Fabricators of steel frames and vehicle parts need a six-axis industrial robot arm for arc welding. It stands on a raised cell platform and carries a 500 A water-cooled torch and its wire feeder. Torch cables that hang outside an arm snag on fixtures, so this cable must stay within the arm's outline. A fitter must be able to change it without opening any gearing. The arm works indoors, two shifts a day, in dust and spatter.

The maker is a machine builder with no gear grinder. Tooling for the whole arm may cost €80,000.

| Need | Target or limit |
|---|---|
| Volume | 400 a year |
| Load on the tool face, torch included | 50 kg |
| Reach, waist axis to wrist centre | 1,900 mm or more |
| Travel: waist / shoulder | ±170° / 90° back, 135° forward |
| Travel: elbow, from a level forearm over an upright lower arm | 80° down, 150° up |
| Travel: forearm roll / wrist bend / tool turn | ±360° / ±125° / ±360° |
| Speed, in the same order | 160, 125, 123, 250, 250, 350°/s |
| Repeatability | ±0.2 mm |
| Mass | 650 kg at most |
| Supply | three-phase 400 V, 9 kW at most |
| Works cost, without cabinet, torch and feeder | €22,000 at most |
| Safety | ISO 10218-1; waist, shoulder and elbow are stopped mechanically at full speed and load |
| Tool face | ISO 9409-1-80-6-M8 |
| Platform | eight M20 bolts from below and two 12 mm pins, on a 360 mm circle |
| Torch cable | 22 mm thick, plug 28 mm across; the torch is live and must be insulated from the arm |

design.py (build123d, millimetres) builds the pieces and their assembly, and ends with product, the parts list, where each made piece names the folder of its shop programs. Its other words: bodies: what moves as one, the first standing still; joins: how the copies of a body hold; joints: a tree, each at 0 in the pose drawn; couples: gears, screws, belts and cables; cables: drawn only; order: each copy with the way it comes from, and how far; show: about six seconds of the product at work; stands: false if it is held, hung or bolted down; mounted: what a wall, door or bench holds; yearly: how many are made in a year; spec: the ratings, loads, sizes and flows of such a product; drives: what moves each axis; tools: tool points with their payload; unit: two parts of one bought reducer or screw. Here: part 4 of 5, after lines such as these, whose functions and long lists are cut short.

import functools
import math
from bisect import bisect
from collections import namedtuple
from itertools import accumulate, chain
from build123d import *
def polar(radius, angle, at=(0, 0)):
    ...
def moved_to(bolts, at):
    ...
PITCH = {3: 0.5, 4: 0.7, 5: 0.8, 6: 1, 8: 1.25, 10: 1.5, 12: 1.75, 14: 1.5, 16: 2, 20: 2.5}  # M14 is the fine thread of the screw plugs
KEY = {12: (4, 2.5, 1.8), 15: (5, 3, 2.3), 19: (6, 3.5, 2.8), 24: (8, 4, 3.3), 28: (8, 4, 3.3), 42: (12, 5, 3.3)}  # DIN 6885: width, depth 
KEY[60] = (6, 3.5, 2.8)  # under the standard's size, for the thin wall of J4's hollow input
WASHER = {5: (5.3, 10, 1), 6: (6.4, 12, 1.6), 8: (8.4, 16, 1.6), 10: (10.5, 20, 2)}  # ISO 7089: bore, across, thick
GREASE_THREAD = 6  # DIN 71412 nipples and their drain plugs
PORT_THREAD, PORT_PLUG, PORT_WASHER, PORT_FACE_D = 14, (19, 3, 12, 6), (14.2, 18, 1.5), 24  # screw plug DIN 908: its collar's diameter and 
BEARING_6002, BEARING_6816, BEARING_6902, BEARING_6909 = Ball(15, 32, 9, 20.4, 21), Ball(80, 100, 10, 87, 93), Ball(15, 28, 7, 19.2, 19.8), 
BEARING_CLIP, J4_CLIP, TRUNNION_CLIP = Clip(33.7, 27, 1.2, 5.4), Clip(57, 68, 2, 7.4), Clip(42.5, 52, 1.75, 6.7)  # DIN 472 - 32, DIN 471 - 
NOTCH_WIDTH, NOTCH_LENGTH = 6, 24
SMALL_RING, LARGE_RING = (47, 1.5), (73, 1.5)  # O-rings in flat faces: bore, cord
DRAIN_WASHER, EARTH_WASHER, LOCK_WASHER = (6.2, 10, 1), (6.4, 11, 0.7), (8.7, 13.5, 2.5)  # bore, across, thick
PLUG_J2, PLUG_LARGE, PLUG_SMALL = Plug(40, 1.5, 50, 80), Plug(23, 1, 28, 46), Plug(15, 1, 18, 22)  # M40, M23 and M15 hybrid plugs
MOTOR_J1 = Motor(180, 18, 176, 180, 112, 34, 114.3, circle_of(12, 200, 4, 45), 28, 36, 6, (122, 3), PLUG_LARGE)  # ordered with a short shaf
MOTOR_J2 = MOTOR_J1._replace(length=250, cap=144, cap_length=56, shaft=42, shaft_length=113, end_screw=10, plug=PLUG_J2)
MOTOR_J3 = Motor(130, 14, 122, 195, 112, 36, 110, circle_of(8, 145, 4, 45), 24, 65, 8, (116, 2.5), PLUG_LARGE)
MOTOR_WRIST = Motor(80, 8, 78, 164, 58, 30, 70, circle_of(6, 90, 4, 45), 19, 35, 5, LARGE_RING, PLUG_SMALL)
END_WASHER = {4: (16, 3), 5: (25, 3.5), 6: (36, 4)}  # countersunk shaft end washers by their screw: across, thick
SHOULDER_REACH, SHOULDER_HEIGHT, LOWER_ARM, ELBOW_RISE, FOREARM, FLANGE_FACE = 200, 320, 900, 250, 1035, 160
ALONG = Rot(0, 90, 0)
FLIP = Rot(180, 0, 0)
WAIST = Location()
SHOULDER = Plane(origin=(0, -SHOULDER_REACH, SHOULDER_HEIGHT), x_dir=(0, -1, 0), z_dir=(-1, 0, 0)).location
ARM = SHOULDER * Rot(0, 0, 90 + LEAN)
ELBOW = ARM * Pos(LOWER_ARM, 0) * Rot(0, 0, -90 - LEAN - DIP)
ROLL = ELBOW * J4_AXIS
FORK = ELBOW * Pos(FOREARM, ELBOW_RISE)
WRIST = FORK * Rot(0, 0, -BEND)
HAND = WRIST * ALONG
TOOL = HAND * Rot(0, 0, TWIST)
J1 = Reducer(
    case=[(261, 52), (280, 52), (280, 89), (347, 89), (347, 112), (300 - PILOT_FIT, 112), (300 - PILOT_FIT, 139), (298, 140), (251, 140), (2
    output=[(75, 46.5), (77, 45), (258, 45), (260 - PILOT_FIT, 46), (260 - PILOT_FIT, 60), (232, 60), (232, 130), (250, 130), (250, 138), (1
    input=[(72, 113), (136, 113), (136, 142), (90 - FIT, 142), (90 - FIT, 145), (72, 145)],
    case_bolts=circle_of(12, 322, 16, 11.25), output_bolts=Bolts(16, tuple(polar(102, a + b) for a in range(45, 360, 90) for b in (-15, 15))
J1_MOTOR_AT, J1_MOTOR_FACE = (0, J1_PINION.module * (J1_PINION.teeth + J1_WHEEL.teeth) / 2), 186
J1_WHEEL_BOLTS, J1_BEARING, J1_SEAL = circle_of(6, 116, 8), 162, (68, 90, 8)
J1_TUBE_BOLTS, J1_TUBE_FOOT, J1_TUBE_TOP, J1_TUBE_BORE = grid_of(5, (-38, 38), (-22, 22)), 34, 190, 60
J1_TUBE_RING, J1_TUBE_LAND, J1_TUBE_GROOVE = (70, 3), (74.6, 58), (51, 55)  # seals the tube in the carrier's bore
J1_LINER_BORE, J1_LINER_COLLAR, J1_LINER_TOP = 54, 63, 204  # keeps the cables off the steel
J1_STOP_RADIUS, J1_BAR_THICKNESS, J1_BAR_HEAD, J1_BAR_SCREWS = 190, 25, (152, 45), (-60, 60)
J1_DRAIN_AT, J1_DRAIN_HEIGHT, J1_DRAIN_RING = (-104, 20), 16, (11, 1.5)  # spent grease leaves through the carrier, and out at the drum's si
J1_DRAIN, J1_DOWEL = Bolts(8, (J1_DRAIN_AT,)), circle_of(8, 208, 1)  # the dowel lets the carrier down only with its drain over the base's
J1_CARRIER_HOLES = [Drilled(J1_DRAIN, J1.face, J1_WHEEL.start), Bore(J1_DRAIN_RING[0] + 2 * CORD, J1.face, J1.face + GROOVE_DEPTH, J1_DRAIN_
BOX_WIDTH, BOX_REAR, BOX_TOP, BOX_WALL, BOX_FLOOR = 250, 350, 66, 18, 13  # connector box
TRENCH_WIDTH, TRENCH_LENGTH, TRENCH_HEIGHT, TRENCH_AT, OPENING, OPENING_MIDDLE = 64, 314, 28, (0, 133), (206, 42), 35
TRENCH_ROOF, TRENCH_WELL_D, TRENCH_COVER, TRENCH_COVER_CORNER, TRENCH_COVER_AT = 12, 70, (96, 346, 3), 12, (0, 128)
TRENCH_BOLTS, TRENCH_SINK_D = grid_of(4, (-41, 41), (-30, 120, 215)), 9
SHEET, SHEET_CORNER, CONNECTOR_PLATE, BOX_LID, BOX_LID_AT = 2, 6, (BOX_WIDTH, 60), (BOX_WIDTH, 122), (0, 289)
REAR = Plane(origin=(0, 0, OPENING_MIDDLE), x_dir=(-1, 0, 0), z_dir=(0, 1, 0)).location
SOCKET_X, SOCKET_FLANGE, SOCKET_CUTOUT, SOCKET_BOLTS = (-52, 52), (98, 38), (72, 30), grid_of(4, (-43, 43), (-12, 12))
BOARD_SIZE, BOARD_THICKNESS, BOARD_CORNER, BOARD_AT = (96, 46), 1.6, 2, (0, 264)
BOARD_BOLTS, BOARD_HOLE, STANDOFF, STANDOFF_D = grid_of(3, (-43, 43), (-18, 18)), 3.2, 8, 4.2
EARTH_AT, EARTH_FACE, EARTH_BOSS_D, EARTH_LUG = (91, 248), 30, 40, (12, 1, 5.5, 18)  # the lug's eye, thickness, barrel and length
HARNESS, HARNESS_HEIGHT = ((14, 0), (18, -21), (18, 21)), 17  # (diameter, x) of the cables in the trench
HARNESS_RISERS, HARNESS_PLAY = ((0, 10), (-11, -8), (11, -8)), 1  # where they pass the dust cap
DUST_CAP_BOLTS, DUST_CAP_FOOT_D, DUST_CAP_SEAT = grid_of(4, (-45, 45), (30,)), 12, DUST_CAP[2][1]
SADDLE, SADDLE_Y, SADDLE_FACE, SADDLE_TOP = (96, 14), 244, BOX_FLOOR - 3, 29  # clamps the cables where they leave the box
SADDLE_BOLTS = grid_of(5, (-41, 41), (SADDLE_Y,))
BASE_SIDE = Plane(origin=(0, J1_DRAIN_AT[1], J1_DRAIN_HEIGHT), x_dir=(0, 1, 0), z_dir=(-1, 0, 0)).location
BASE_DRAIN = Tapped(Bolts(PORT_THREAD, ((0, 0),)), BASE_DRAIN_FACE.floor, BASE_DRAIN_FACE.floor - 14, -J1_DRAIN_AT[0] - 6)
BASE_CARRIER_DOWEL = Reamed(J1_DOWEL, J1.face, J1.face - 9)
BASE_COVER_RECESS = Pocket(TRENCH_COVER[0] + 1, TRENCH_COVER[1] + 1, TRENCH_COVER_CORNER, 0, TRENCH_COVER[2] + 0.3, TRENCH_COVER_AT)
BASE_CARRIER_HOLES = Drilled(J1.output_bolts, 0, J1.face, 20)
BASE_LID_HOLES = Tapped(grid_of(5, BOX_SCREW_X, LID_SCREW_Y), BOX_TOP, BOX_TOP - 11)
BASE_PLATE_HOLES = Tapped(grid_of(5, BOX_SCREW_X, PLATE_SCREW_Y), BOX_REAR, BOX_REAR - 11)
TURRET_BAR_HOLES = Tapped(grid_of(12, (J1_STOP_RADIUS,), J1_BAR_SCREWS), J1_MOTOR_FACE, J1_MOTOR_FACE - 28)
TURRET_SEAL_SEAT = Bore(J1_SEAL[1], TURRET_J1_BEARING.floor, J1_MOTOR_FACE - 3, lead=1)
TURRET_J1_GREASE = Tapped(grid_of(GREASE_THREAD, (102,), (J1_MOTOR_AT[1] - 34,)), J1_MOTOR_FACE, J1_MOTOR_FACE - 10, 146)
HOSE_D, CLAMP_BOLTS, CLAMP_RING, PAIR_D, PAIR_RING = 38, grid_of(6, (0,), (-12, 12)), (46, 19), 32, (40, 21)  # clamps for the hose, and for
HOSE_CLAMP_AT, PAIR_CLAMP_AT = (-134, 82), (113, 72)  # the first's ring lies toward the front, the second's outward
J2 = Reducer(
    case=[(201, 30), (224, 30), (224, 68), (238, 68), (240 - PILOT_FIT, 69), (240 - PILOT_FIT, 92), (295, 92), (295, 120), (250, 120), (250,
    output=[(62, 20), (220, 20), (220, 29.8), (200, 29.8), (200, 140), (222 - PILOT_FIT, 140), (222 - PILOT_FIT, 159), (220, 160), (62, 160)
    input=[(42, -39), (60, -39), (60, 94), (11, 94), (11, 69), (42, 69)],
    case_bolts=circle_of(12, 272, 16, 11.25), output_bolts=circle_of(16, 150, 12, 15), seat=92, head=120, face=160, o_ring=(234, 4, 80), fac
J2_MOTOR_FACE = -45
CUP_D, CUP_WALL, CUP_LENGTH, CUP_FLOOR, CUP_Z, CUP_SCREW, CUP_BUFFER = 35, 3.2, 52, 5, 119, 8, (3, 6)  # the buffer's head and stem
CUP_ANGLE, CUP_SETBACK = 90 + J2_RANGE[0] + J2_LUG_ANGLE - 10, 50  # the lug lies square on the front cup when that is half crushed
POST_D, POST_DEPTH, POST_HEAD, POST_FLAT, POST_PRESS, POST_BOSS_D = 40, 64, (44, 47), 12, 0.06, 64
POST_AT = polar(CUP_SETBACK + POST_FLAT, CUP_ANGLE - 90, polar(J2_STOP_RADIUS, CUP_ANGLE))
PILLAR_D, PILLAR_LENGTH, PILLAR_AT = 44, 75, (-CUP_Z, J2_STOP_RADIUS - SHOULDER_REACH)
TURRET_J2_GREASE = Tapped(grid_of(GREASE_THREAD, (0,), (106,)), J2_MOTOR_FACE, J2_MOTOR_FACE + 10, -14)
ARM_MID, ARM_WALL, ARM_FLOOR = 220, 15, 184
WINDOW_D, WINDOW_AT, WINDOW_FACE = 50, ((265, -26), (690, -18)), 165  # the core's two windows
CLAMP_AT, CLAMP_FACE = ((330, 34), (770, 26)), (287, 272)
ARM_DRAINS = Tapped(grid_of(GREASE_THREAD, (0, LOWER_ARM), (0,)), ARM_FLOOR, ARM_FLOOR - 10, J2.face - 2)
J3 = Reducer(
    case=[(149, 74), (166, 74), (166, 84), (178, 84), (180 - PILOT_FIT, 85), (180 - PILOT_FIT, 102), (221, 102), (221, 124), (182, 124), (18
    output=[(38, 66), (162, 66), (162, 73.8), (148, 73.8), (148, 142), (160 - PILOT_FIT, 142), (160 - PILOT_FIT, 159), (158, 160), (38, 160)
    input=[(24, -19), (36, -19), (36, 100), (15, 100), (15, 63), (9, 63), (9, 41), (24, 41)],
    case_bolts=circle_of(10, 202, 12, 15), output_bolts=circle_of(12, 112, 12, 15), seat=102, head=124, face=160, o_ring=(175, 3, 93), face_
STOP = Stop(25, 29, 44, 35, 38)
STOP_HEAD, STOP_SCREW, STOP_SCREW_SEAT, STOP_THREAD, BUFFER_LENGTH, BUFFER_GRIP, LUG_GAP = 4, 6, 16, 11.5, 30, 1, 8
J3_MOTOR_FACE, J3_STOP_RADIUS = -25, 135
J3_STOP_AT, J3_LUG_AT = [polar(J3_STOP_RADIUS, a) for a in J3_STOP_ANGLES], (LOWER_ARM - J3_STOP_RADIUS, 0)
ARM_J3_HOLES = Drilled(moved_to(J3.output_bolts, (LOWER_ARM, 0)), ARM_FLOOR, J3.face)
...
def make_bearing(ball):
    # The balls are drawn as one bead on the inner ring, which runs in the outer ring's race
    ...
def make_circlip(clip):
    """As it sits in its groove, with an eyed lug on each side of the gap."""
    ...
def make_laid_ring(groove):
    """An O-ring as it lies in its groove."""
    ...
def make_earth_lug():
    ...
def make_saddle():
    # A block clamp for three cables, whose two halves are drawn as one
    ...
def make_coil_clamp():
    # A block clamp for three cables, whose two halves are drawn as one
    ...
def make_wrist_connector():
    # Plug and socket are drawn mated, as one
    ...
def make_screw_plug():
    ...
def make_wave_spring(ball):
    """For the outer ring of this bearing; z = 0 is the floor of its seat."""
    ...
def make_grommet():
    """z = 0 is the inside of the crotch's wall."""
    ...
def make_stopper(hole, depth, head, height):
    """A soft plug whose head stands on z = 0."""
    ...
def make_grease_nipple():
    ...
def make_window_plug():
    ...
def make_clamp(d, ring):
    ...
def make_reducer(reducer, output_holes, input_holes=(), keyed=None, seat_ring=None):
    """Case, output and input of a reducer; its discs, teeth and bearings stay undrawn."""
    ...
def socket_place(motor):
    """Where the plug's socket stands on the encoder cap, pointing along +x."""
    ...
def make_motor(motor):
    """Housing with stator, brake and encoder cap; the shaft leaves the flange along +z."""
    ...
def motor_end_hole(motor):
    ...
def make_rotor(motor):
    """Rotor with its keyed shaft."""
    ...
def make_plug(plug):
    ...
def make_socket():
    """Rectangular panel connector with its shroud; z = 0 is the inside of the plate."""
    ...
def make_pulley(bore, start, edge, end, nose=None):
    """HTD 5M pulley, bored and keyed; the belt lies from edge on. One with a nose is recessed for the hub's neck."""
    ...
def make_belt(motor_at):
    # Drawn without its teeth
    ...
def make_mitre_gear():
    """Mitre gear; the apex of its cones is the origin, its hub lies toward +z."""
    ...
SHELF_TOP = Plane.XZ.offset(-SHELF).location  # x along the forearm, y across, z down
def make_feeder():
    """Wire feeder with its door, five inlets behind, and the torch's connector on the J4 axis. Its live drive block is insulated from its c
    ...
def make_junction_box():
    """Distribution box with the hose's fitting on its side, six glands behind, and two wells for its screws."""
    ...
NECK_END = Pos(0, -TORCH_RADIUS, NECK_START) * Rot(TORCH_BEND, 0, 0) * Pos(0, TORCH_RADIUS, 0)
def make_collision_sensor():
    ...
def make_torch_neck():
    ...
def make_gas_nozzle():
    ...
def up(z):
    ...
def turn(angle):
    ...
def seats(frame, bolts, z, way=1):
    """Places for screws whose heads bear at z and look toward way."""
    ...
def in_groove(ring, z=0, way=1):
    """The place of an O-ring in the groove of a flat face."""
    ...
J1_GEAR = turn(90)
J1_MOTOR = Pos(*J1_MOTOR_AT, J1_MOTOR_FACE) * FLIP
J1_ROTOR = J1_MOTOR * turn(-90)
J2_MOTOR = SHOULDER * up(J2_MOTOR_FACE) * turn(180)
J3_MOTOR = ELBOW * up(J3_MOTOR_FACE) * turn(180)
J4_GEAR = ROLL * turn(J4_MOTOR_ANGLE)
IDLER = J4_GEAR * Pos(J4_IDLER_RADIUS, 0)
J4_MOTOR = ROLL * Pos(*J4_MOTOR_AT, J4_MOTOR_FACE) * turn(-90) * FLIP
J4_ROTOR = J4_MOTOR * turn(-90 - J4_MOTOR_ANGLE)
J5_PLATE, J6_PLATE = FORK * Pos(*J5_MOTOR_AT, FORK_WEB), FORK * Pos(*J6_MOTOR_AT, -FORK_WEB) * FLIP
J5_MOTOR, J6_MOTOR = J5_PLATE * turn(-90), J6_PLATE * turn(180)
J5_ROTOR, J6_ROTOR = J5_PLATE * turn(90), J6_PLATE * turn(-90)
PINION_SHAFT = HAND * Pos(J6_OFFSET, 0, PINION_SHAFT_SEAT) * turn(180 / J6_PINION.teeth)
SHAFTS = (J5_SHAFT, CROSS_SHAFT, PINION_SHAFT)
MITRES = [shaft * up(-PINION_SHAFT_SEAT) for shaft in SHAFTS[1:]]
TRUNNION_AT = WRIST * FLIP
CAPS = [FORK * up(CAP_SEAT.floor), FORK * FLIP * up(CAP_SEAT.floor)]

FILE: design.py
BELTS = [FORK * up(z) * turn(math.degrees(math.atan2(at[1], at[0]))) for z, at in ((BELT_EDGE, J5_MOTOR_AT), (-BELT_EDGE - BELT_WIDTH, J6_MOTOR_AT))]
SOCKETS = [REAR * Pos(x, 0, BOX_REAR) for x in SOCKET_X]
BOARD = Pos(*BOARD_AT, BOX_TOP + SHEET - STANDOFF) * FLIP
CLAMPS = [Pos(*HOSE_CLAMP_AT, J1_MOTOR_FACE) * turn(180), *(ARM * Pos(*at, z) for at, z in zip(CLAMP_AT, CLAMP_FACE))]
PAIR_CLAMP, ELBOW_CLAMP = Pos(*PAIR_CLAMP_AT, J1_MOTOR_FACE) * turn(-90), ELBOW * Pos(*ELBOW_CLAMP_AT, J3_MOTOR_FACE) * Rot(0, 180, 0)
EARTH = Pos(*EARTH_AT, EARTH_FACE + EARTH_WASHER[2]) * turn(100)
STOPS = [ELBOW * Pos(*at, J3.seat) for at in J3_STOP_AT]
STOP_BAR = Plane.YZ.offset(J1_STOP_RADIUS - J1_BAR_THICKNESS / 2).location
POST, PILLAR = SHOULDER * Pos(*POST_AT, J2.seat) * turn(CUP_ANGLE + 90), Pos(*PILLAR_AT, J1_MOTOR_FACE)
CUPS = [POST * Pos(POST_FLAT, 0, CUP_Z - J2.seat) * ALONG, PILLAR * up(PILLAR_LENGTH)]
TRENCH_COVER_FACE = BASE_COVER_RECESS.floor - TRENCH_COVER[2]
# Grease goes in on the motor's side of J1 to J4, and leaves on the output's side; the reducers of J5 and J6 are greased for life.
NIPPLES = [*seats(WAIST, TURRET_J1_GREASE.bolts, J1_MOTOR_FACE), *seats(SHOULDER, TURRET_J2_GREASE.bolts, J2_MOTOR_FACE, -1), *seats(ELBOW, ELBOW_J3_GREASE.bolts, J3_MOTOR_FACE, -1), *seats(ROLL, LID_GREASE.bolts, LID_BACK, -1)]
DRAINS = [*seats(ARM, ARM_DRAINS.bolts, ARM_FLOOR), ROLL * TUBE_UNDERSIDE * up(TUBE_DRAIN.top)]
PORTS = [BASE_SIDE * up(BASE_DRAIN.top), WRIST * WRIST_UNDERSIDE * up(WRIST_PORT.top)]
# Steel washers spread the screws' load where they bear on aluminium or draw on it.
J4_CARRIER_SEATS, FORK_SEATS = seats(ROLL, J4.output_bolts, TUBE_FLOOR), seats(ROLL, FORK_BOLTS, TUBE_FORK_HOLES.floor, -1)
HUB_SEATS = [place for side, _ in SIDES for place in seats(FORK, HUB_BOLTS, side * HUB_FACE, side)]
PLATE_SEATS = [place for side, at in SIDES for place in seats(FORK, moved_to(MOTOR_PLATE_BOLTS, at), side * (FORK_WEB + MOTOR_PLATE[2]), side)]
GENERATOR_WASHER, CONNECTOR_AT, COIL_CLAMP_AT = FORK * up(J5.input[0][1]) * FLIP, FORK * ALONG * up(FORK_TIP), ROLL * ON_MANDREL * up(COIL_CLAMP_SEAT)
MOTORS = [(J1_MOTOR, MOTOR_J1), (J2_MOTOR, MOTOR_J2), (J3_MOTOR, MOTOR_J3), (J4_MOTOR, MOTOR_WRIST), (J5_MOTOR, MOTOR_WRIST), (J6_MOTOR, MOTOR_WRIST)]
PLUGS = [place * socket_place(motor) for place, motor in MOTORS]
SHELF_UNDER = ELBOW * SHELF_TOP

if __name__ == "__main__":
    screw = make_cap_screw
    j1_case, j1_carrier, j1_input = make_reducer(J1, [OUTPUT_THREADS[0], *J1_CARRIER_HOLES], [J1_INPUT_THREADS])
    j2_case, j2_carrier, j2_input = make_reducer(J2, OUTPUT_THREADS[1:2], keyed=keyway(MOTOR_J2.shaft, J2.input[0][1], J2.input[-1][1]).moved(turn(180)))
    j3_case, j3_carrier, j3_input = make_reducer(J3, OUTPUT_THREADS[2:3], keyed=keyway(MOTOR_J3.shaft, J3.input[0][1], J3.input[-1][1]).moved(turn(180)))
    j4_case, j4_carrier, j4_input = make_reducer(J4, OUTPUT_THREADS[3:4], keyed=key_body(J4_KEYSEAT, J4_KEYSEAT.width))
    j5_case, j5_output, j5_input = make_reducer(J5, OUTPUT_THREADS[4:5], keyed=keyway(SHAFT_NOSE, J5.seat, J5.face), seat_ring=J5_SEAT_RING)
    j6_case, j6_output, j6_input = make_reducer(J6, OUTPUT_THREADS[5:])
    small_motor, small_rotor, shaft, mitre, cap, plate = make_motor(MOTOR_WRIST), make_rotor(MOTOR_WRIST), make_wrist_shaft(), make_mitre_gear(), make_cheek_cap(), make_motor_plate()
    j1_rings, small_rings, pulley_rings, cheek_rings = map(make_bearing, (BEARING_6816, BEARING_6002, BEARING_6902, BEARING_6909))
    bearing_places = [*SHAFTS, PINION_SHAFT * up(OUTER_BEARING), *(IDLER * up(z) for z in IDLER_BEARINGS)]
    clip_places = [*(place * up(-BEARING_CLIP.thick) for place in SHAFTS[:2]), PINION_SHAFT * up(PINION_START)]
    motor_pulley = make_pulley(MOTOR_WRIST.shaft, BELT_EDGE - FORK_WEB - 2.5, BELT_EDGE - FORK_WEB, MOTOR_WRIST.shaft_length)
    shaft_pulley = make_pulley(BEARING_6002.bore, PULLEY_START, BELT_EDGE - SHAFT_SEAT, HUB_END, nose=SHAFT_COLLAR_D)
    small_washer, large_o_ring, socket, clamp, nipple, stop_pin = make_end_washer(5), make_o_ring(*MOTOR_J1.o_ring), make_socket(), make_clamp(HOSE_D, CLAMP_RING), make_grease_nipple(), make_stop_pin()
    small_ring, large_ring, cup, spacer, gasket = make_o_ring(*SMALL_RING), make_o_ring(*LARGE_RING), make_j2_stop_cup(), make_bearing_spacer(), make_cover_gasket()
    small_washer_places = [J4_ROTOR * up(MOTOR_WRIST.shaft_length + 1), *(place * up(HUB_END) for place in SHAFTS)]
    washer = {size: sleeve(*sizes) for size, sizes in WASHER.items()}
    nose_key, hub_key = map(make_key, SHAFT_KEYSEATS)
    key_top = lambda d: d / 2 - KEY[d][1] + KEY[d][0]

    assembly = Compound(children=[
        WAIST * make_base(),  # Base-1
        up(BOX_TOP) * make_box_lid(),  # Box lid-1
        REAR * up(BOX_REAR) * make_connector_plate(),  # Connector plate-1
        *[place * screw(5, 10) for place in seats(WAIST, BASE_LID_HOLES.bolts, BOX_TOP + SHEET) + seats(REAR, BASE_PLATE_HOLES.bolts, BOX_REAR + SHEET)],  # Box screw
        *[place * socket for place in SOCKETS],  # Panel connector
        *[place * screw(4, 8) for frame in SOCKETS for place in seats(frame, SOCKET_BOLTS, SHEET)],  # Connector screw
        *[place * sleeve(3, STANDOFF_D, STANDOFF) for place in seats(Pos(*BOARD_AT), BOARD_BOLTS, BOX_TOP + SHEET, -1)],  # Standoff
        BOARD * make_battery_board(),  # Battery board-1
        *[place * screw(3, 6) for place in seats(BOARD, BOARD_BOLTS, BOARD_THICKNESS)],  # Board screw
        EARTH * FLIP * sleeve(*EARTH_WASHER),  # Earth washer-1
        EARTH * make_earth_lug(),  # Earth lug-1
        EARTH * up(EARTH_LUG[1]) * screw(6, 10),  # Earth screw-1
        WAIST * make_saddle(),  # Harness clamp-1
        *[place * screw(5, 25) for place in seats(WAIST, SADDLE_BOLTS, SADDLE_TOP)],  # Harness clamp screw
        up(TRENCH_COVER_FACE) * make_trench_cover(),  # Trench cover-1
        *[place * make_sunk_screw(4, 12) for place in seats(WAIST, TRENCH_BOLTS, TRENCH_COVER_FACE, -1)],  # Trench screw
        WAIST * make_j1_cable_tube(),  # J1 cable tube-1
        up(sum(J1_TUBE_GROOVE) / 2) * make_o_ring(*J1_TUBE_RING),  # J1 tube O-ring-1
        *[place * screw(5, 12) for place in seats(WAIST, J1_TUBE_BOLTS, J1_TUBE_HOLES.floor)],  # J1 tube screw
        WAIST * make_j1_liner(),  # J1 liner-1
        *[place * make_dowel(8, 16) for place in seats(WAIST, J1_DOWEL, BASE_CARRIER_DOWEL.floor)],  # Carrier dowel
        WAIST * j1_carrier,  # J1 reducer carrier-1
        WAIST * j1_case,  # J1 reducer case-1
        J1_GEAR * j1_input,  # J1 reducer input-1

        up(J1.o_ring[2]) * make_o_ring(*J1.o_ring[:2]),  # J1 O-ring-1
        Pos(*J1_DRAIN_AT) * in_groove(J1_DRAIN_RING, J1.face, -1) * make_o_ring(*J1_DRAIN_RING),  # J1 drain O-ring-1
        *[place * screw(16, 50) for place in seats(WAIST, J1.output_bolts, BASE_CARRIER_HOLES.seat, -1)],  # J1 carrier screw
        *[place * screw(12, 40) for place in seats(WAIST, J1.case_bolts, J1.head, -1)],  # J1 case screw
        J1_GEAR * make_j1_wheel(),  # J1 wheel-1
        *[place * screw(6, 25) for place in seats(J1_GEAR, J1_WHEEL_BOLTS, J1_WHEEL_HOLES.seat)],  # J1 wheel screw
        up(J1_BEARING) * j1_rings[0],  # J1 bearing inner ring-1
        up(J1_BEARING) * j1_rings[1],  # J1 bearing outer ring-1
        up(TURRET_SEAL_SEAT.floor) * FLIP * make_lip_seal(*J1_SEAL),  # J1 lip seal-1
        WAIST * make_turret(),  # Turret-1
        WAIST * make_dust_cap(),  # Dust cap-1
        *[place * screw(4, 20) for place in seats(WAIST, DUST_CAP_BOLTS, DUST_CAP_SEAT)],  # Dust cap screw
        J1_MOTOR * make_motor(MOTOR_J1),  # J1 motor-1
        J1_ROTOR * make_rotor(MOTOR_J1),  # J1 rotor-1
        J1_ROTOR * make_j1_pinion(),  # J1 pinion-1
        J1_ROTOR * up(MOTOR_J1.shaft_length + 1) * make_end_washer(6),  # J1 end washer-1
        J1_ROTOR * up(MOTOR_J1.shaft_length + 1 + END_WASHER[6][1]) * make_sunk_screw(6, 20),  # J1 end screw-1
        *[place * screw(12, 30) for frame, motor in MOTORS[:2] for place in seats(frame, motor.bolts, -motor.plate, -1)],  # Large motor screw
        *[place * in_groove(motor.o_ring) * large_o_ring for place, motor in MOTORS[:2]],  # Large motor O-ring
        SHOULDER * j2_case,  # J2 reducer case-1
        ARM * j2_carrier,  # J2 reducer carrier-1
        SHOULDER * j2_input,  # J2 reducer input gear-1
        SHOULDER * up(J2.o_ring[2]) * make_o_ring(*J2.o_ring[:2]),  # J2 O-ring-1
        *[place * screw(12, 50) for place in seats(SHOULDER, J2.case_bolts, J2.head)],  # J2 case screw
        J2_MOTOR * make_motor(MOTOR_J2),  # J2 motor-1
        J2_MOTOR * make_rotor(MOTOR_J2),  # J2 rotor-1
        SHOULDER * up(J2.input[2][1]) * screw(10, 40),  # J2 end screw-1
        ARM * make_lower_arm(),  # Lower arm-1
        *[place * screw(16, 45) for place in seats(ARM, J2.output_bolts, ARM_FLOOR)],  # J2 carrier screw
        *[ARM * Pos(*at, WINDOW_FACE) * make_window_plug() for at in WINDOW_AT],  # Core plug
        *[place * clamp for place in CLAMPS],  # Hose clamp
        PAIR_CLAMP * make_clamp(PAIR_D, PAIR_RING),  # Cable clamp-1
        ELBOW_CLAMP * make_clamp(SMALL_CABLE_D, ELBOW_CLAMP_RING),  # Elbow cable clamp-1
        *[place * screw(6, 16) for frame in [*CLAMPS, PAIR_CLAMP, ELBOW_CLAMP] for place in seats(frame, CLAMP_BOLTS, 6)],  # Clamp screw
        STOP_BAR * make_j1_stop_bar(),  # J1 stop bar-1
        *[place * screw(12, 70) for place in seats(WAIST, TURRET_BAR_HOLES.bolts, BAR_HOLES.top)],  # Stop bar screw
        POST * make_j2_stop_post(),  # J2 stop post-1
        PILLAR * make_j2_stop_pillar(),  # J2 stop pillar-1
        *[place * cup for place in CUPS],  # J2 stop cup
        CUPS[0] * up(CUP_FLOOR) * screw(CUP_SCREW, 20),  # Post screw-1
        CUPS[1] * up(CUP_FLOOR) * screw(CUP_SCREW, 90),  # Pillar screw-1
        *[place * up(CUP_LENGTH) * make_stopper(CUP_D - 2 * CUP_WALL, CUP_BUFFER[1], CUP_D, CUP_BUFFER[0]) for place in CUPS],  # J2 stop buffer
        *[place * stop_pin for place in STOPS],  # Stop pin
        *[place * up(STOP_SCREW_SEAT) * screw(STOP_SCREW, 70) for place in STOPS],  # Stop screw
        *[place * sleeve(STOP.d - BUFFER_GRIP, STOP.buffer, BUFFER_LENGTH) for place in STOPS],  # Stop buffer
        *[place * nipple for place in NIPPLES],  # Grease nipple
        *[place * sleeve(*DRAIN_WASHER) for place in DRAINS],  # Drain washer
        *[place * up(DRAIN_WASHER[2]) * screw(GREASE_THREAD, 8) for place in DRAINS],  # Drain screw
        *[place * sleeve(*PORT_WASHER) for place in PORTS],  # Port washer
        *[place * up(PORT_WASHER[2]) * make_screw_plug() for place in PORTS],  # Port screw
        ELBOW * make_elbow_housing(),  # Elbow housing-1
        ELBOW * j3_case,  # J3 reducer case-1
        ARM * Pos(LOWER_ARM, 0) * j3_carrier,  # J3 reducer carrier-1
        ELBOW * j3_input,  # J3 reducer input gear-1
        ELBOW * up(J3.o_ring[2]) * make_o_ring(*J3.o_ring[:2]),  # J3 O-ring-1
        *[place * screw(10, 40) for place in seats(ELBOW, J3.case_bolts, J3.head)],  # J3 case screw
        *[place * screw(12, 45) for place in seats(ARM, ARM_J3_HOLES.bolts, ARM_FLOOR)],  # J3 carrier screw
        J3_MOTOR * make_motor(MOTOR_J3),  # J3 motor-1
        J3_MOTOR * make_rotor(MOTOR_J3),  # J3 rotor-1
        J3_MOTOR * in_groove(MOTOR_J3.o_ring) * make_o_ring(*MOTOR_J3.o_ring),  # J3 motor O-ring-1
        *[place * screw(8, 30) for place in seats(J3_MOTOR, MOTOR_J3.bolts, -MOTOR_J3.plate, -1)],  # J3 motor screw
        ELBOW * up(J3.input[4][1]) * screw(8, 35),  # J3 end screw-1
        ROLL * j4_case,  # J4 reducer case-1
        ROLL * j4_carrier,  # J4 reducer carrier-1
        J4_GEAR * j4_input,  # J4 reducer input-1
        ROLL * up(J4.o_ring[2]) * make_o_ring(*J4.o_ring[:2]),  # J4 O-ring-1
        *[place * screw(8, 35) for place in seats(ROLL, J4.case_bolts, J4.head)],  # J4 case screw
        J4_GEAR * make_j4_wheel(),  # J4 wheel-1
        J4_GEAR * make_key(J4_KEYSEAT),  # J4 wheel key-1
        J4_GEAR * up(J4_WHEEL.start - J4_CLIP.thick) * make_circlip(J4_CLIP),  # J4 wheel circlip-1
        IDLER * make_j4_idler(),  # J4 idler-1
        *[place * small_motor for place, _ in MOTORS[3:]],  # Wrist motor
        *[place * small_rotor for place in (J4_ROTOR, J5_ROTOR, J6_ROTOR)],  # Wrist rotor
        *[place * screw(6, 16) for frame, _ in MOTORS[3:] for place in seats(frame, MOTOR_WRIST.bolts, -MOTOR_WRIST.plate, -1)],  # Wrist motor screw
        *[place * large_ring for place in (J4_MOTOR * in_groove(LARGE_RING), ARM * in_groove(LARGE_RING, J2.face), ROLL * in_groove(LARGE_RING, J4.face))],  # Large face O-ring
        *[frame * in_groove(SMALL_RING, r.face) * small_ring for frame, r in ((ELBOW, J3), (TOOL, J6))],  # Small face O-ring
        J4_ROTOR * make_j4_pinion(),  # J4 pinion-1
        *[place * small_washer for place in small_washer_places],  # End washer
        *[place * up(END_WASHER[5][1]) * make_sunk_screw(5, 16) for place in small_washer_places],  # End screw
        ROLL * make_gear_cover(),  # Gear cover-1
        ROLL * make_laid_ring(LID_GROOVE),  # Gear cover O-ring-1
        ROLL * up(TUBE_SEAL_SEAT.floor) * FLIP * make_lip_seal(*J4_SEAL),  # J4 lip seal-1
        *[place * make_dowel(6, 16) for place in seats(ROLL, LID_DOWELS, ELBOW_COVER_DOWELS.floor, -1)],  # Cover dowel
        *[place * screw(6, 20) for place in seats(ROLL, LID_BOLTS, LID_HOLES.floor, -1)],  # Gear cover screw
        ELBOW * make_feeder_bracket(),  # Feeder bracket-1
        *[place * sleeve(*LOCK_WASHER) for place in seats(ROLL, BRACKET_BOLTS, BRACKET_PAD - BRACKET_SHEET, -1)],  # Lock washer
        *[place * screw(8, 20) for place in seats(ROLL, BRACKET_BOLTS, BRACKET_PAD - BRACKET_SHEET - LOCK_WASHER[2], -1)],  # Bracket screw
        ELBOW * make_feeder(),  # Wire feeder-1
        ELBOW * make_junction_box(),  # Junction box-1
        *[place * screw(6, 16) for place in seats(SHELF_UNDER, FEEDER_BOLTS, BRACKET_SHEET)],  # Shelf screw
        *[place * screw(6, 16) for place in seats(ELBOW, JUNCTION_BOLTS, JUNCTION_Z[0] + JUNCTION_FOOT)],  # Junction screw
        *[place * make_plug(PLUG_LARGE) for place in (PLUGS[0], PLUGS[2])],  # Motor plug
        PLUGS[1] * make_plug(PLUG_J2),  # J2 motor plug-1
        *[place * make_plug(PLUG_SMALL) for place in PLUGS[3:]],  # Wrist motor plug
        ROLL * make_j4_cable_tube(),  # J4 cable tube-1
        ROLL * up(sum(J4_TUBE_GROOVE) / 2) * make_o_ring(*J4_TUBE_RING),  # J4 tube O-ring-1
        *[place * screw(4, 16) for place in seats(ROLL, J4_TUBE_BOLTS, J4_TUBE_REAR, -1)],  # J4 tube screw
        ROLL * make_j4_liner(),  # J4 liner-1
        ROLL * make_coil_mandrel(),  # Coil mandrel-1
        ROLL * STEM_SCREW_AT * up(STEM_DIMPLE.floor + 16) * make_set_screw(SET_SCREW, 16),  # Mandrel set screw-1
        COIL_CLAMP_AT * make_coil_clamp(),  # Coil clamp-1
        *[place * screw(4, 20) for place in seats(COIL_CLAMP_AT, COIL_CLAMP_BOLTS, COIL_CLAMP[2] - COIL_CLAMP_BOLTS.size)],  # Coil clamp screw
        ROLL * make_forearm_tube(),  # Forearm tube-1
        *[place * washer[10] for place in J4_CARRIER_SEATS],  # J4 carrier washer
        *[place * up(WASHER[10][2]) * screw(10, 35) for place in J4_CARRIER_SEATS],  # J4 carrier screw
        FORK * make_fork(),  # Fork-1
        *[place * washer[8] for place in FORK_SEATS],  # Fork washer
        *[place * up(WASHER[8][2]) * screw(8, 35) for place in FORK_SEATS],  # Fork screw
        *[place * make_dowel(8, 16) for place in seats(FORK * ALONG, FORK_DOWEL, FORK_DOWEL_HOLE.floor, -1)],  # Fork dowel
        CONNECTOR_AT * make_wrist_connector(),  # Wrist connector-1
        *[place * screw(4, 25) for place in seats(CONNECTOR_AT, CONNECTOR_BOLTS, CONNECTOR_HOLES.seat, -1)],  # Wrist connector screw
        FORK * make_guide_tube(),  # Guide tube-1
        FORK * Pos(CROTCH - CROTCH_WALL, CABLE_PORT[1]) * ALONG * make_grommet(),  # Grommet-1
        *[place * make_stopper(NOTCH_WIDTH, 8, 9, 2) for place in seats(FORK, FORK_GAUGE_HOLE.bolts, CHANNEL_FLOOR)],  # Gauge hole stopper
        *[place * plate for place in (J5_PLATE, J6_PLATE * up(MOTOR_PLATE[2]) * FLIP)],  # Motor plate
        *[place * washer[5] for place in PLATE_SEATS],  # Motor plate washer
        *[place * up(WASHER[5][2]) * screw(5, 16) for place in PLATE_SEATS],  # Motor plate screw
        *[place * motor_pulley for place in (J5_ROTOR, J6_ROTOR)],  # Motor pulley
        *[place * Pos(key_top(MOTOR_WRIST.shaft) + 5, 0, PULLEY_SET_SCREW) * ALONG * make_set_screw(SET_SCREW, 5) for place in (J5_ROTOR, J6_ROTOR)],  # Pulley set screw
        *[place * shaft_pulley for place in SHAFTS[:2]],  # Shaft pulley
        BELTS[0] * make_belt(J5_MOTOR_AT),  # J5 belt-1
        BELTS[1] * make_belt(J6_MOTOR_AT),  # J6 belt-1
        FORK * make_j5_hub(),  # J5 hub-1
        TRUNNION_AT * make_trunnion(),  # Trunnion-1
        *[place * washer[6] for place in HUB_SEATS],  # Hub washer
        *[place * up(WASHER[6][2]) * screw(6, 20) for place in HUB_SEATS],  # Hub screw
        *[place * shaft for place in SHAFTS],  # Wrist shaft
        *[place * small_rings[0] for place in bearing_places],  # Shaft bearing inner ring
        *[place * small_rings[1] for place in bearing_places],  # Shaft bearing outer ring
        *[place * up(OUTER_BEARING) * pulley_rings[0] for place in SHAFTS[:2]],  # Pulley bearing inner ring
        *[place * up(OUTER_BEARING) * pulley_rings[1] for place in SHAFTS[:2]],  # Pulley bearing outer ring
        *[place * spacer for place in SHAFTS],  # Bearing spacer
        *[place * up(OUTER_BEARING - SPRING_ROOM) * make_wave_spring(BEARING_6902) for place in SHAFTS[:2]],  # Pulley wave washer
        PINION_SHAFT * up(-SPRING_ROOM) * make_wave_spring(BEARING_6002),  # Pinion wave washer-1
        *[place * make_circlip(BEARING_CLIP) for place in clip_places],  # Bearing circlip
        *[place * up(-SHAFT_COLLAR_LENGTH - SHIM[2]) * sleeve(*SHIM) for place in SHAFTS],  # Shim
        *[place * nose_key for place in SHAFTS],  # Nose key
        *[place * hub_key for place in SHAFTS],  # Hub key
        *[place * mitre for place in MITRES],  # Mitre gear
        *[place * Pos(key_top(SHAFT_NOSE) + 5, 0, MITRE_SET_SCREW) * ALONG * make_set_screw(SET_SCREW, 5) for place in MITRES],  # Mitre set screw
        *[FORK * up(side * (FORK_SIDE + COVER_RIM) / 2 - GASKET / 2) * gasket for side in (1, -1)],  # Cover gasket
        FORK * make_right_cover(),  # Right cover-1
        FORK * make_left_cover(),  # Left cover-1
        *[place * screw(5, 20) for side in (1, -1) for place in seats(FORK, SIDE_BOLTS, side * SIDE_SCREW_SEAT, side)],  # Side cover screw
        *[place * cap for place in CAPS],  # Cheek cap
        *[place * screw(4, 10) for frame in CAPS for place in seats(frame, CAP_BOLTS, COVER_CEILING - CAP_SEAT.floor, -1)],  # Cap screw
        WRIST * make_wrist_housing(),  # Wrist housing-1
        WRIST * j5_case,  # J5 reducer case-1
        FORK * j5_output,  # J5 reducer output-1
        FORK * j5_input,  # J5 wave generator-1
        GENERATOR_WASHER * make_end_washer(4),  # Generator washer-1
        GENERATOR_WASHER * up(END_WASHER[4][1]) * make_sunk_screw(4, 12),  # Generator screw-1
        FORK * in_groove(J5.face_ring, J5.face) * make_o_ring(*J5.face_ring),  # J5 hub O-ring-1
        WRIST * in_groove(J5_SEAT_RING, J5.seat, -1) * make_o_ring(*J5_SEAT_RING),  # J5 O-ring-1
        *[place * screw(5, 40) for place in seats(WRIST, J5.case_bolts, J5.head)],  # J5 case screw
        *[place * screw(6, 25) for place in seats(FORK, J5.output_bolts, HUB_OUTPUT_HOLES.seat)],  # J5 output screw
        TRUNNION_AT * up(SUPPORT_BEARING) * cheek_rings[0],  # Cheek bearing inner ring-1
        TRUNNION_AT * up(SUPPORT_BEARING) * cheek_rings[1],  # Cheek bearing outer ring-1
        TRUNNION_AT * up(TRUNNION_GROOVE[0]) * turn(180) * make_circlip(TRUNNION_CLIP),  # Trunnion circlip-1
        TRUNNION_AT * up(SUPPORT_SHOULDER) * make_bearing_retainer(),  # Bearing retainer-1
        *[place * make_sunk_screw(4, 12) for place in seats(TRUNNION_AT, RETAINER_BOLTS, SUPPORT_SHOULDER + RETAINER_THICKNESS)],  # Retainer screw
        *[place * make_stopper(ACCESS_D, 8, 13, 2) for place in seats(TRUNNION_AT, RETAINER_BOLTS, HUB_FACE)],  # Access hole stopper
        PINION_SHAFT * make_j6_pinion(),  # J6 pinion-1
        HAND * make_j6_wheel(),  # J6 wheel-1
        HAND * make_laid_ring(WRIST_GROOVE),  # J6 O-ring-1
        HAND * j6_case,  # J6 reducer case-1
        TOOL * j6_output,  # J6 reducer output-1
        HAND * j6_input,  # J6 wave generator-1
        HAND * up(WRIST_SEAL_SEAT.floor) * make_lip_seal(*J6_SEAL),  # J6 lip seal-1
        HAND * make_bell_mouth(),  # Bell mouth-1
        HAND * make_wrist_ring(),  # Wrist ring-1
        *[place * screw(5, 40) for place in seats(HAND, J6.case_bolts, RING_HOLES.seat)],  # J6 case screw
        TOOL * make_tool_flange(),  # Tool flange-1
        TOOL * make_j6_cable_tube(),  # J6 cable tube-1
        TOOL * make_j6_liner(),  # J6 liner-1
        *[place * screw(6, 25) for place in seats(TOOL, J6.output_bolts, FLANGE_OUTPUT_HOLES.seat)],  # J6 output screw
        *[place * make_dowel(8, 16) for place in seats(TOOL, FLANGE_DOWEL, FLANGE_DOWEL_HOLE.floor)],  # Flange dowel
        TOOL * make_insulating_flange(),  # Insulating flange-1
        *[place * washer[8] for place in seats(TOOL, FLANGE_BOLTS, INSULATOR_HOLES.seat)],  # Insulator washer
        *[place * screw(8, 20) for place in seats(TOOL, FLANGE_BOLTS, INSULATOR_HOLES.seat + WASHER[8][2])],  # Insulator screw
        TOOL * make_torch_adapter(),  # Torch adapter-1

        *[place * screw(5, 20) for place in seats(TOOL, ADAPTER_BOLTS, ADAPTER_FRONT)],  # Adapter screw
        *[place * make_dowel(6, 16) for place in seats(TOOL, ADAPTER_DOWEL, INSULATOR_DOWEL_HOLES[1].floor) + seats(TOOL, SENSOR_DOWEL, SENSOR_DOWEL_HOLE.floor, -1)],  # Torch dowel
        *[place * screw(4, 16) for place in seats(TOOL, SENSOR_BOLTS, ADAPTER_HOLES[1].seat, -1)],  # Sensor screw
        TOOL * make_collision_sensor(),  # Collision sensor-1
        TOOL * ring_part(closed(TORCH_NUT)),  # Torch nut-1
        TOOL * make_torch_neck(),  # Torch neck-1
        TOOL * NECK_END * ring_part(closed(TORCH_HOLDER)),  # Tip holder-1
        TOOL * NECK_END * make_gas_nozzle(),  # Gas nozzle-1
    ])


# ------------------------------------------------------------------ the product


def point(frame, x=0, y=0, z=0):
    return [round(v, 3) for v in (frame * Pos(x, y, z)).position]


def way(frame, x=0, y=0, z=1):
    return [round(v, 6) for v in ((frame * Pos(x, y, z)).position - frame.position).normalized()]


def n(name, *numbers):
    """Copies by their numbers; a range stands for all from its first to its last."""
    return [f"{name}-{k}" for item in numbers or (1,) for k in (range(item[0], item[1] + 1) if isinstance(item, tuple) else (item,))]


def every(name, bolts, lot=0):
    """The screws of one pattern; lot counts the patterns that share the name."""
    count = len(bolts.points)
    return n(name, (lot * count + 1, (lot + 1) * count))


def ones(*names):
    return [f"{name}-1" for name in names]


def made(name, material, finish, **more):
    return {name: {"folder": name.lower().replace(" ", "_"), "material": material, "finish": finish, **more}}


def bought(name, what, finish=None, material=None, grams=None, **more):
    given = {"finish": finish, "material": material, "grams": grams}
    return {name: {"bought": what, **{key: value for key, value in given.items() if value}, **more}}


def thread(frame, d, start, end, male=False, at=(0, 0), pitch=None):
    return {"male": male, "d": d, "pitch": pitch or PITCH[d], "from": point(frame, *at, start), "to": point(frame, *at, end)}


def threads(*holes, at=Location()):
    return [thread(at, hole.bolts.size, hole.top, hole.floor, at=p) for hole in holes for p in hole.bolts.points]


def servo(case, rotor, what, motor, grams):
    return {**bought(case, what, BLACK, "aluminium", round(0.76 * grams), threads=[thread(socket_place(motor), motor.plug.thread, 0, 8, True, pitch=motor.plug.pitch)]),
            **bought(rotor, what, "steel", "steel", round(0.24 * grams), threads=threads(motor_end_hole(motor)))}


def reducer(names, what, grams, output_holes, input_holes=(), finish="steel"):
    return {**bought(names[0], what, finish, "steel", grams[0]), **bought(names[1], what, "steel", "steel", grams[1], threads=threads(*output_holes)),
            **bought(names[2], what, "steel", "steel", grams[2], threads=threads(*input_holes))}


def plug(name, what, size, grams):
    return bought(name, what, "black plastic", "zinc", grams, threads=[thread(WAIST, size.thread, 0, 8, pitch=size.pitch)])


def bearing(name, what, **more):
    return {**bought(f"{name} inner ring", what, **more), **bought(f"{name} outer ring", what, **more)}


def put(copies, frame, toward=1, travel=80, **more):
    """A step of assembly along the z axis of frame."""
    return {"put": copies, "from": way(frame, 0, 0, toward), "travel": travel, **more}


def group(name, first, *steps):
    return {"group": name, "steps": [{"put": first}, *steps]}


def hinge(name, on, moves, frame, span=None):
    return {"name": name, "type": "hinge", "on": on, "moves": moves, "at": point(frame), "axis": way(frame), **({"range": list(span)} if span else {})}


def cable(d, finish, *stations):
    return {"d": d, "finish": finish, "through": [[body, point(frame, *at), way(frame, *heading)] for body, frame, at, heading in stations]}


def routed(body, frame, radius, *corners):
    """The stations of a cable that is bent round the inner corners of a line."""
    stations, corners = [], [Vector(corner) for corner in corners]
    for before, here, after in zip(corners, corners[1:], corners[2:]):
        into, out = (here - before).normalized(), (after - here).normalized()
        half = math.radians(into.get_angle(out)) / 2
        side, rise = radius * math.tan(half), radius / math.cos(half) - radius
        stations += [(here - into * side, into), (here + (out - into).normalized() * rise, into + out), (here + out * side, out)]
    return [(body, frame, tuple(at), tuple(heading)) for at, heading in stations]


def into_plug(body, k):
    return (body, PLUGS[k], (0, 0, MOTORS[k][1].plug.length), (0, 0, -1))


def through_j1(k, pin, foot, crest, *corners):
    """From the connector's pins at x = pin through the clamp, along the trench, up at foot, through the dust cap and round the loop."""
    (d, x), half, riser = HARNESS[k], SADDLE[1] / 2, HARNESS_RISERS[k]
    low, cap = BASE_COVER_RECESS.floor + (d + HARNESS_PLAY) / 2, (*riser, J1_LINER_TOP)
    return [("base", WAIST, (pin, SOCKET_END, OPENING_MIDDLE - 4), (x - pin, -54, 0)), *(("base", WAIST, (x, SADDLE_Y + by, HARNESS_HEIGHT), DOWN) for by in (half, -half)),
            *routed("base", WAIST, LOOP_RADIUS, (x, SADDLE_Y, low), (*foot, low), cap), ("turret", WAIST, cap, Z), *routed("turret", WAIST, LOOP_RADIUS, cap, (*riser, crest), *corners)]


def in_pair_clamp(k):
    return [("turret", PAIR_CLAMP, (x, PAIR_RING[0] + (-1) ** k * (PAIR_D - HARNESS[k][0]) / 2, PAIR_RING[1]), BACK) for x in (12, -12)]


def from_gland(k):
    return ("elbow", ELBOW, (JUNCTION_X[0] - GLAND_LENGTH, *JUNCTION_GLANDS[k]), BACK)


def from_connector(side):
    return [("forearm", CONNECTOR_AT, (side * CONNECTOR_OUTLET[0], CONNECTOR_OUTLET[1], z), Z) for z in (0, 20)]


def through_j4(side):
    """The way of one of the coil's cables (side -1, 0 or 1): from its gland along the stem, out of the window, through the clamp and round the drum to the connector."""
    beside, shift, steps = polar(14.3, 180 - 27 * side), COIL_SPACING * side, 6 * COIL_TURNS
    first, last = COIL_START + shift, FOREARM + FORK_TIP - CONNECTOR[2] / 2 + shift
    pitch = (last - first - 16) / COIL_TURNS
    stations = [from_gland(3 + side), ("elbow", ELBOW, (-70, JUNCTION_GLANDS[3 + side][0], 138), BACK), ("elbow", ROLL, (-46, 8 * side, STEM_Z[0] - 32), X),
                ("elbow", ROLL, (*beside, STEM_Z[0]), Z), *routed("elbow", ROLL, 19, (*beside, 0), *((*at, first) for at in (beside, (-31, -41), (-4.5, -54.5), (13, -44.5)))),
                *(("elbow", COIL_CLAMP_AT, (-first, end * COIL_CLAMP[1] / 2, COIL_CLAMP[2] / 2), Y) for end in (-1, 1))]
    for j in range(steps + 1):
        angle = 60 * j + 10
        stations.append(("elbow" if 2 * j < steps else "forearm", ROLL, (*polar(COIL_RADIUS, angle), first + 7 + pitch * j / 6), (*polar(2 * math.pi * COIL_RADIUS, angle + 90), pitch)))
    return [*stations, ("forearm", ROLL, (CONNECTOR[0] / 2, CONNECTOR_Y + 5, last), (-1, 0.3, 0))]


def both_rings(name, k):
    return n(f"{name} inner ring", k) + n(f"{name} outer ring", k)


def inner_rings(k):
    """Of the two bearings on a wrist shaft."""
    return n("Shaft bearing inner ring", k + 1) + (n("Pulley bearing inner ring", k + 1) if k < 2 else n("Shaft bearing inner ring", 4))


def shaft_parts(k):
    return [*inner_rings(k), *(f"{name}-{k + 1}" for name in ("Wrist shaft", "Bearing spacer", "Shim", "Nose key", "Hub key")), *n("End washer", k + 2), *n("End screw", k + 2)]


def shaft_group(k, *more):
    """A wrist shaft with its first bearing, spacer, shim and key."""
    frame = SHAFTS[k]
    return group(f"shaft {k + 1}", n("Wrist shaft", k + 1), put(both_rings("Shaft bearing", k + 1), frame, 1, 60), put(n("Bearing spacer", k + 1), frame, 1, 60),
                 put(n("Shim", k + 1), frame, -1, 30), put(n("Nose key", k + 1), frame * ALONG, 1, 20), *more)


def cartridge(k):
    """A belt's shaft goes into its hub from the inner side, the spring and the second bearing from the outer."""
    frame = SHAFTS[k]
    return [put([f"@shaft {k + 1}"], frame, -1), put(n("Bearing circlip", k + 1), frame, -1), put(n("Pulley wave washer", k + 1), frame), put(both_rings("Pulley bearing", k + 1), frame),
            put(n("Hub key", k + 1), frame * ALONG, 1, 20)]


def shaft_end(k, wheel):
    return [put(copies, SHAFTS[k], 1, 70) for copies in (wheel, n("End washer", k + 2), n("End screw", k + 2))]


def drain(k):
    return [put(n(name, k), DRAINS[k - 1], 1, 30) for name in ("Drain washer", "Drain screw")]


def port(k):
    return [put(n(name, k), PORTS[k - 1], 1, 50) for name in ("Port washer", "Port screw")]


def from_the_side(copies, lift):
    """Washers or screws of the fork's flange: in beside the tube, then forward."""
    return [{"put": [copy], "path": [[-lift * v for v in way(ROLL)], [120 * v for v in way(ROLL, *at, 0)]]} for copy, at in zip(copies, FORK_BOLTS.points)]


def by_moves(copies, *moves):
    """A step whose moves lead from the place outward, in the fork's frame."""
    return {"put": copies, "path": [[b - a for a, b in zip(point(FORK), point(FORK, *move))] for move in moves]}


def belt_motor(k, plate, rotor):
    return group(f"J{k + 4} motor", n("Wrist motor", k + 1) + n("Wrist rotor", k + 1), put(n("Motor plate", k), plate, 1, 50), put(every("Wrist motor screw", MOTOR_WRIST.bolts, k), plate, -1, 180),
                 put(n("Motor pulley", k), plate, 1, 40), put(n("Pulley set screw", k), rotor * ALONG, 1, 70))


RED, BLACK, GREY = "#c8201a paint", "#1a1a1c paint", "#4a4d50 paint"
IRON, ALLOY, GEAR_STEEL, ACETAL = "ductile iron", "aluminium A356", "alloy steel 42CrMo4", "acetal (POM)"
J1_PARTS, J4_PARTS = (tuple(f"J{k} reducer {part}" for part in ("case", "carrier", "input")) for k in (1, 4))
J2_PARTS, J3_PARTS = (tuple(f"J{k} reducer {part}" for part in ("case", "carrier", "input gear")) for k in (2, 3))
J5_PARTS, J6_PARTS = ((f"J{k} reducer case", f"J{k} reducer output", f"J{k} wave generator") for k in (5, 6))
TORCH_PARTS = ("Collision sensor", "Torch nut", "Torch neck", "Tip holder", "Gas nozzle")
TORCH, FEEDER = "water-cooled robot welding torch 500 A with collision sensor", "robot wire feeder 42 V 100 W for a water-cooled torch"
# Class 12.9, torqued, with thread lock; those in or on aluminium only as far as class 8.8, on laminate half as far. Drain and earth screws go in dry, those in ABS dry and hand-tight.
CAP_SCREWS = {"Box screw": "M5x10", "Connector screw": "M4x8", "Board screw": "M3x6", "J1 tube screw": "M5x12", "J1 carrier screw": "M16x50", "J1 case screw": "M12x40", "J1 wheel screw": "M6x25",
              "Large motor screw": "M12x30", "J2 case screw": "M12x50", "J2 end screw": "M10x40", "J2 carrier screw": "M16x45", "Clamp screw": "M6x16", "Drain screw": "M6x8",
              "J3 case screw": "M10x40", "J3 carrier screw": "M12x45", "J3 motor screw": "M8x30", "J3 end screw": "M8x35", "J4 case screw": "M8x35", "Wrist motor screw": "M6x16",
              "Gear cover screw": "M6x20", "Bracket screw": "M8x20", "Shelf screw": "M6x16", "Junction screw": "M6x16", "J4 tube screw": "M4x16", "J4 carrier screw": "M10x35", "Fork screw": "M8x35",
              "Coil clamp screw": "M4x20", "Motor plate screw": "M5x16", "Hub screw": "M6x20", "Side cover screw": "M5x20", "Cap screw": "M4x10", "J5 case screw": "M5x40", "J5 output screw": "M6x25",
              "J6 case screw": "M5x40", "J6 output screw": "M6x25", "Insulator screw": "M8x20", "Adapter screw": "M5x20", "Sensor screw": "M4x16",
              "Stop screw": "M6x70", "Stop bar screw": "M12x70", "Post screw": "M8x20", "Pillar screw": "M8x90", "Dust cap screw": "M4x20", "Wrist connector screw": "M4x25", "Earth screw": "M6x10", "Harness clamp screw": "M5x25"}
# These screws and the reducer cases of J2 to J4 are bought bare, and touched up red when the arm is built
PAINTED_SCREWS = ("J2 case screw", "J3 case screw", "J4 case screw", "Fork screw", "Side cover screw", "Stop screw")
O_RINGS = {"J1 O-ring": J1.o_ring, "J2 O-ring": J2.o_ring, "J3 O-ring": J3.o_ring, "J4 O-ring": J4.o_ring, "J5 O-ring": J5_SEAT_RING, "J1 tube O-ring": J1_TUBE_RING,
           "J1 drain O-ring": J1_DRAIN_RING, "J4 tube O-ring": J4_TUBE_RING, "J5 hub O-ring": J5.face_ring,
           "Large motor O-ring": MOTOR_J1.o_ring, "J3 motor O-ring": MOTOR_J3.o_ring, "Large face O-ring": LARGE_RING, "Small face O-ring": SMALL_RING}
X, Y, Z, BACK, LEFT, DOWN = (1, 0, 0), (0, 1, 0), (0, 0, 1), (-1, 0, 0), (0, 0, -1), (0, -1, 0)
SOCKET_END, TORCH_CABLE_OFFSET, LOOP_RADIUS = BOX_REAR - 18, 4, 58

product = {
    "name": "Six-axis industrial robot arm",
    "yearly": 400,
    "pieces": {
        **made("Base", IRON, "#2b2c2e paint"), **made("Turret", IRON, RED), **made("Lower arm", IRON, RED), **made("Elbow housing", IRON, RED),
        **made("Forearm tube", ALLOY, RED), **made("Fork", ALLOY, RED), **made("Right cover", ALLOY, RED), **made("Left cover", ALLOY, RED), **made("Wrist housing", ALLOY, RED),
        **made("Gear cover", "aluminium 6061-T6", RED), **made("Cheek cap", "aluminium 6061-T6", GREY), **made("Wrist ring", "aluminium 6061-T6", BLACK),
        **made("Box lid", "steel DC01", BLACK), **made("Connector plate", "steel DC01", "zinc steel"), **made("Feeder bracket", "structural steel S355", BLACK), **made("Motor plate", "mild steel S235", "zinc steel"),
        **made("Bearing retainer", "structural steel S355", "blackened steel"), **made("Battery board", "FR4", "green"),
        **made("J1 cable tube", "steel C45", "blackened steel"), **made("J4 cable tube", "steel C45", "blackened steel"), **made("J6 cable tube", "stainless steel 303", "steel"),
        **{key: value for k in (1, 4, 6) for part in ("wheel", "pinion") for key, value in made(f"J{k} {part}", GEAR_STEEL, "steel").items()}, **made("J4 idler", GEAR_STEEL, "steel"),
        **made("J5 hub", "steel C45", "blackened steel"), **made("Trunnion", "steel C45", "blackened steel"), **made("Wrist shaft", "alloy steel 42CrMo4", "steel"),
        **made("J1 stop bar", "structural steel S355", RED), **made("J2 stop cup", "mild steel S235", RED), **made("Stop pin", "mild steel S235", RED),
        **made("J2 stop post", "alloy steel 42CrMo4", RED), **made("J2 stop pillar", "steel C45", RED), **made("Bearing spacer", "steel C45", "steel"),
        **made("J1 liner", ACETAL, "black plastic"), **made("J6 liner", ACETAL, "black plastic"), **made("Bell mouth", ACETAL, "black plastic"), **made("Trench cover", ACETAL, "black plastic"),
        **made("Dust cap", "PA12", "black plastic"), **made("Guide tube", "PA12", "black plastic"), **made("Coil mandrel", "ABS", "black plastic"), **made("J4 liner", "ABS", "black plastic"),
        **made("Cover gasket", "rubber NBR", "black rubber"),
        **made("Tool flange", "steel C45", "nickel"), **made("Insulating flange", "phenolic laminate", "#a8732c plastic"), **made("Torch adapter", "brass C360", "brass"),
        **servo("J1 motor", "J1 rotor", "AC servo motor 400 V 2.9 kW 18.6 N m, 180 flange, shaft oil seal, absolute encoder, thermal protector, brake 24 V 43 N m", MOTOR_J1, 19500),
        **servo("J2 motor", "J2 rotor", "AC servo motor 400 V 5.5 kW 35 N m, 180 flange, shaft oil seal, absolute encoder, thermal protector, brake 24 V 72 N m", MOTOR_J2, 27500),
        **servo("J3 motor", "J3 rotor", "AC servo motor 400 V 3 kW 14.3 N m, 130 flange, shaft oil seal, absolute encoder, thermal protector, brake 24 V 22 N m", MOTOR_J3, 12600),
        **servo("Wrist motor", "Wrist rotor", "AC servo motor 400 V 1 kW 3.18 N m, 80 flange, shaft oil seal, absolute encoder, thermal protector, brake 24 V 3.2 N m", MOTOR_WRIST, 3700),
        **reducer(J1_PARTS, "hollow cycloidal reducer RV-200C, 34.86:1, with main bearings", (20500, 32800, 2300), OUTPUT_THREADS[:1], [J1_INPUT_THREADS]),
        **reducer(J2_PARTS, "cycloidal reducer RV-380N, 139:1, with main bearings", (15000, 29000, 1100), OUTPUT_THREADS[1:2], finish=RED),
        **reducer(J3_PARTS, "cycloidal reducer RV-125N, 145.61:1, with main bearings", (5400, 8500, 700), OUTPUT_THREADS[2:3], finish=RED),
        **reducer(J4_PARTS, "hollow cycloidal reducer size 25, 59:1, with taper roller main bearings", (4400, 5400, 1400), OUTPUT_THREADS[3:4], finish=RED),
        **reducer(J5_PARTS, "strain wave reducer size 32, 100:1, with crossed roller bearing", (1500, 1200, 500), OUTPUT_THREADS[4:5]),
        **reducer(J6_PARTS, "hollow strain wave reducer size 32, 80:1, with large bore, two input bearings and crossed roller bearing", (1600, 1400, 750), OUTPUT_THREADS[5:]),
        **{name: {"bought": f"ISO4762 {size}", "finish": RED if name in PAINTED_SCREWS else "blackened steel"} for name, size in CAP_SCREWS.items()},
        **{name: {"bought": f"ORING {size[0]}x{size[1]}"} for name, size in O_RINGS.items()},
        **bought("Gear cover O-ring", "O-ring 245 x 1.5", "black rubber", "rubber NBR"), **bought("J6 O-ring", "O-ring 83 x 1.5", "black rubber", "rubber NBR"),
        **bought("Drain washer", "sealing washer DIN 7603 A 6 x 10", "copper", "copper"), **bought("Lock washer", "wedge-locking washer pair DIN 25201 for M8", "zinc steel", "steel"),
        **bought("Earth washer", "serrated washer DIN 6798 A 6.4", "zinc steel", "spring steel"), **bought("Earth lug", "ring terminal M6 for the protective earth, 6 mm2", "copper", "copper"),
        **bought("J4 carrier washer", "ISO7089 M10"), **bought("Fork washer", "ISO7089 M8", RED), **bought("Hub washer", "ISO7089 M6"), **bought("Motor plate washer", "ISO7089 M5"),
        **bought("Insulator washer", "ISO7089 M8"),
        **bought("Generator screw", "ISO10642 M4x12"), **bought("Generator washer", "countersunk shaft end washer 16 for M4", "blackened steel", "steel"),
        **bought("J1 end screw", "ISO10642 M6x20"), **bought("End screw", "ISO10642 M5x16"), **bought("Pulley set screw", "ISO4026 M4x5"), **bought("Mitre set screw", "ISO4026 M4x5"),
        **bought("J1 end washer", "countersunk shaft end washer 36 for M6", "blackened steel", "steel"), **bought("End washer", "countersunk shaft end washer 25 for M5", "blackened steel", "steel"),
        **bought("Cover dowel", "ISO2338 6x16"), **bought("Torch dowel", "ISO2338 6x16"), **bought("Flange dowel", "ISO2338 8x16"), **bought("Fork dowel", "ISO2338 8x16"), **bought("Standoff", "STANDOFF M3x8"),
        **bought("Carrier dowel", "ISO2338 8x16"), **bought("Trench screw", "ISO10642 M4x12"), **bought("Retainer screw", "ISO10642 M4x12"), **bought("Mandrel set screw", "ISO4026 M4x16"),
        **bought("Port screw", "screw plug DIN 908 M14 x 1.5", "zinc steel", "steel", threads=[thread(WAIST, PORT_THREAD, 0, -PORT_PLUG[2], True)]),
        **bought("Port washer", "sealing washer DIN 7603 A 14 x 18", "copper", "copper"), **bought("Shim", "shim ring DIN 988 12 x 18 x 1", "steel", "steel"),
        **{key: value for name, ball in (("Pulley wave washer", BEARING_6902), ("Pinion wave washer", BEARING_6002))
           for key, value in bought(name, f"bearing preload wave washer for a {ball.outside} bore, 60 N", "steel", "spring steel", flexible=True).items()},
        # The 6002 and 6902 are the 2RS kind, whose seals keep the wrist's grease from the belts; the seals aren't drawn
        **bearing("Shaft bearing", "BEARING 6002"), **bearing("Pulley bearing", "BEARING 6902"), **bearing("J1 bearing", "ball bearing 6816, 80 x 100 x 10", material="steel"),
        **bearing("Cheek bearing", "sealed ball bearing 6909, 45 x 68 x 12", material="steel"),
        **{f"J{k} lip seal": {"bought": "lip seal DIN 3760 {} x {} x {}".format(*size), "finish": "black rubber", "material": "rubber NBR"} for k, size in ((1, J1_SEAL), (4, J4_SEAL), (6, J6_SEAL))},
        **bought("Bearing circlip", "circlip DIN 472 32 x 1.2", "blackened steel", "spring steel", flexible=True),
        **bought("Trunnion circlip", "circlip DIN 471 45 x 1.75", "blackened steel", "spring steel", flexible=True), **bought("Access hole stopper", f"rubber stopper {ACCESS_D}", "black rubber", "rubber NBR"),
        **bought("J4 wheel circlip", "circlip DIN 471 60 x 2", "blackened steel", "spring steel", flexible=True), **bought("J4 wheel key", "key DIN 6885 A 6 x 6 x 20", "steel", "steel"),
        **bought("Nose key", "key DIN 6885 A 4 x 4 x 14", "steel", "steel"), **bought("Hub key", "key DIN 6885 A 5 x 5 x 10", "steel", "steel"),
        **bought("Motor pulley", "toothed pulley HTD 5M, 30 teeth, bore 19", "aluminium", "aluminium", threads=[thread(ALONG, SET_SCREW, 17, 12.3, at=(-PULLEY_SET_SCREW, 0))]),
        **bought("Shaft pulley", "toothed pulley HTD 5M, 30 teeth, bore 15, recessed 36", "blackened steel", "steel"),
        **{f"J{k} belt": {"bought": f"toothed belt HTD 5M {length} x {BELT_WIDTH}", "finish": "black rubber", "material": "rubber CR"} for k, length in zip((5, 6), BELT_LENGTHS)},
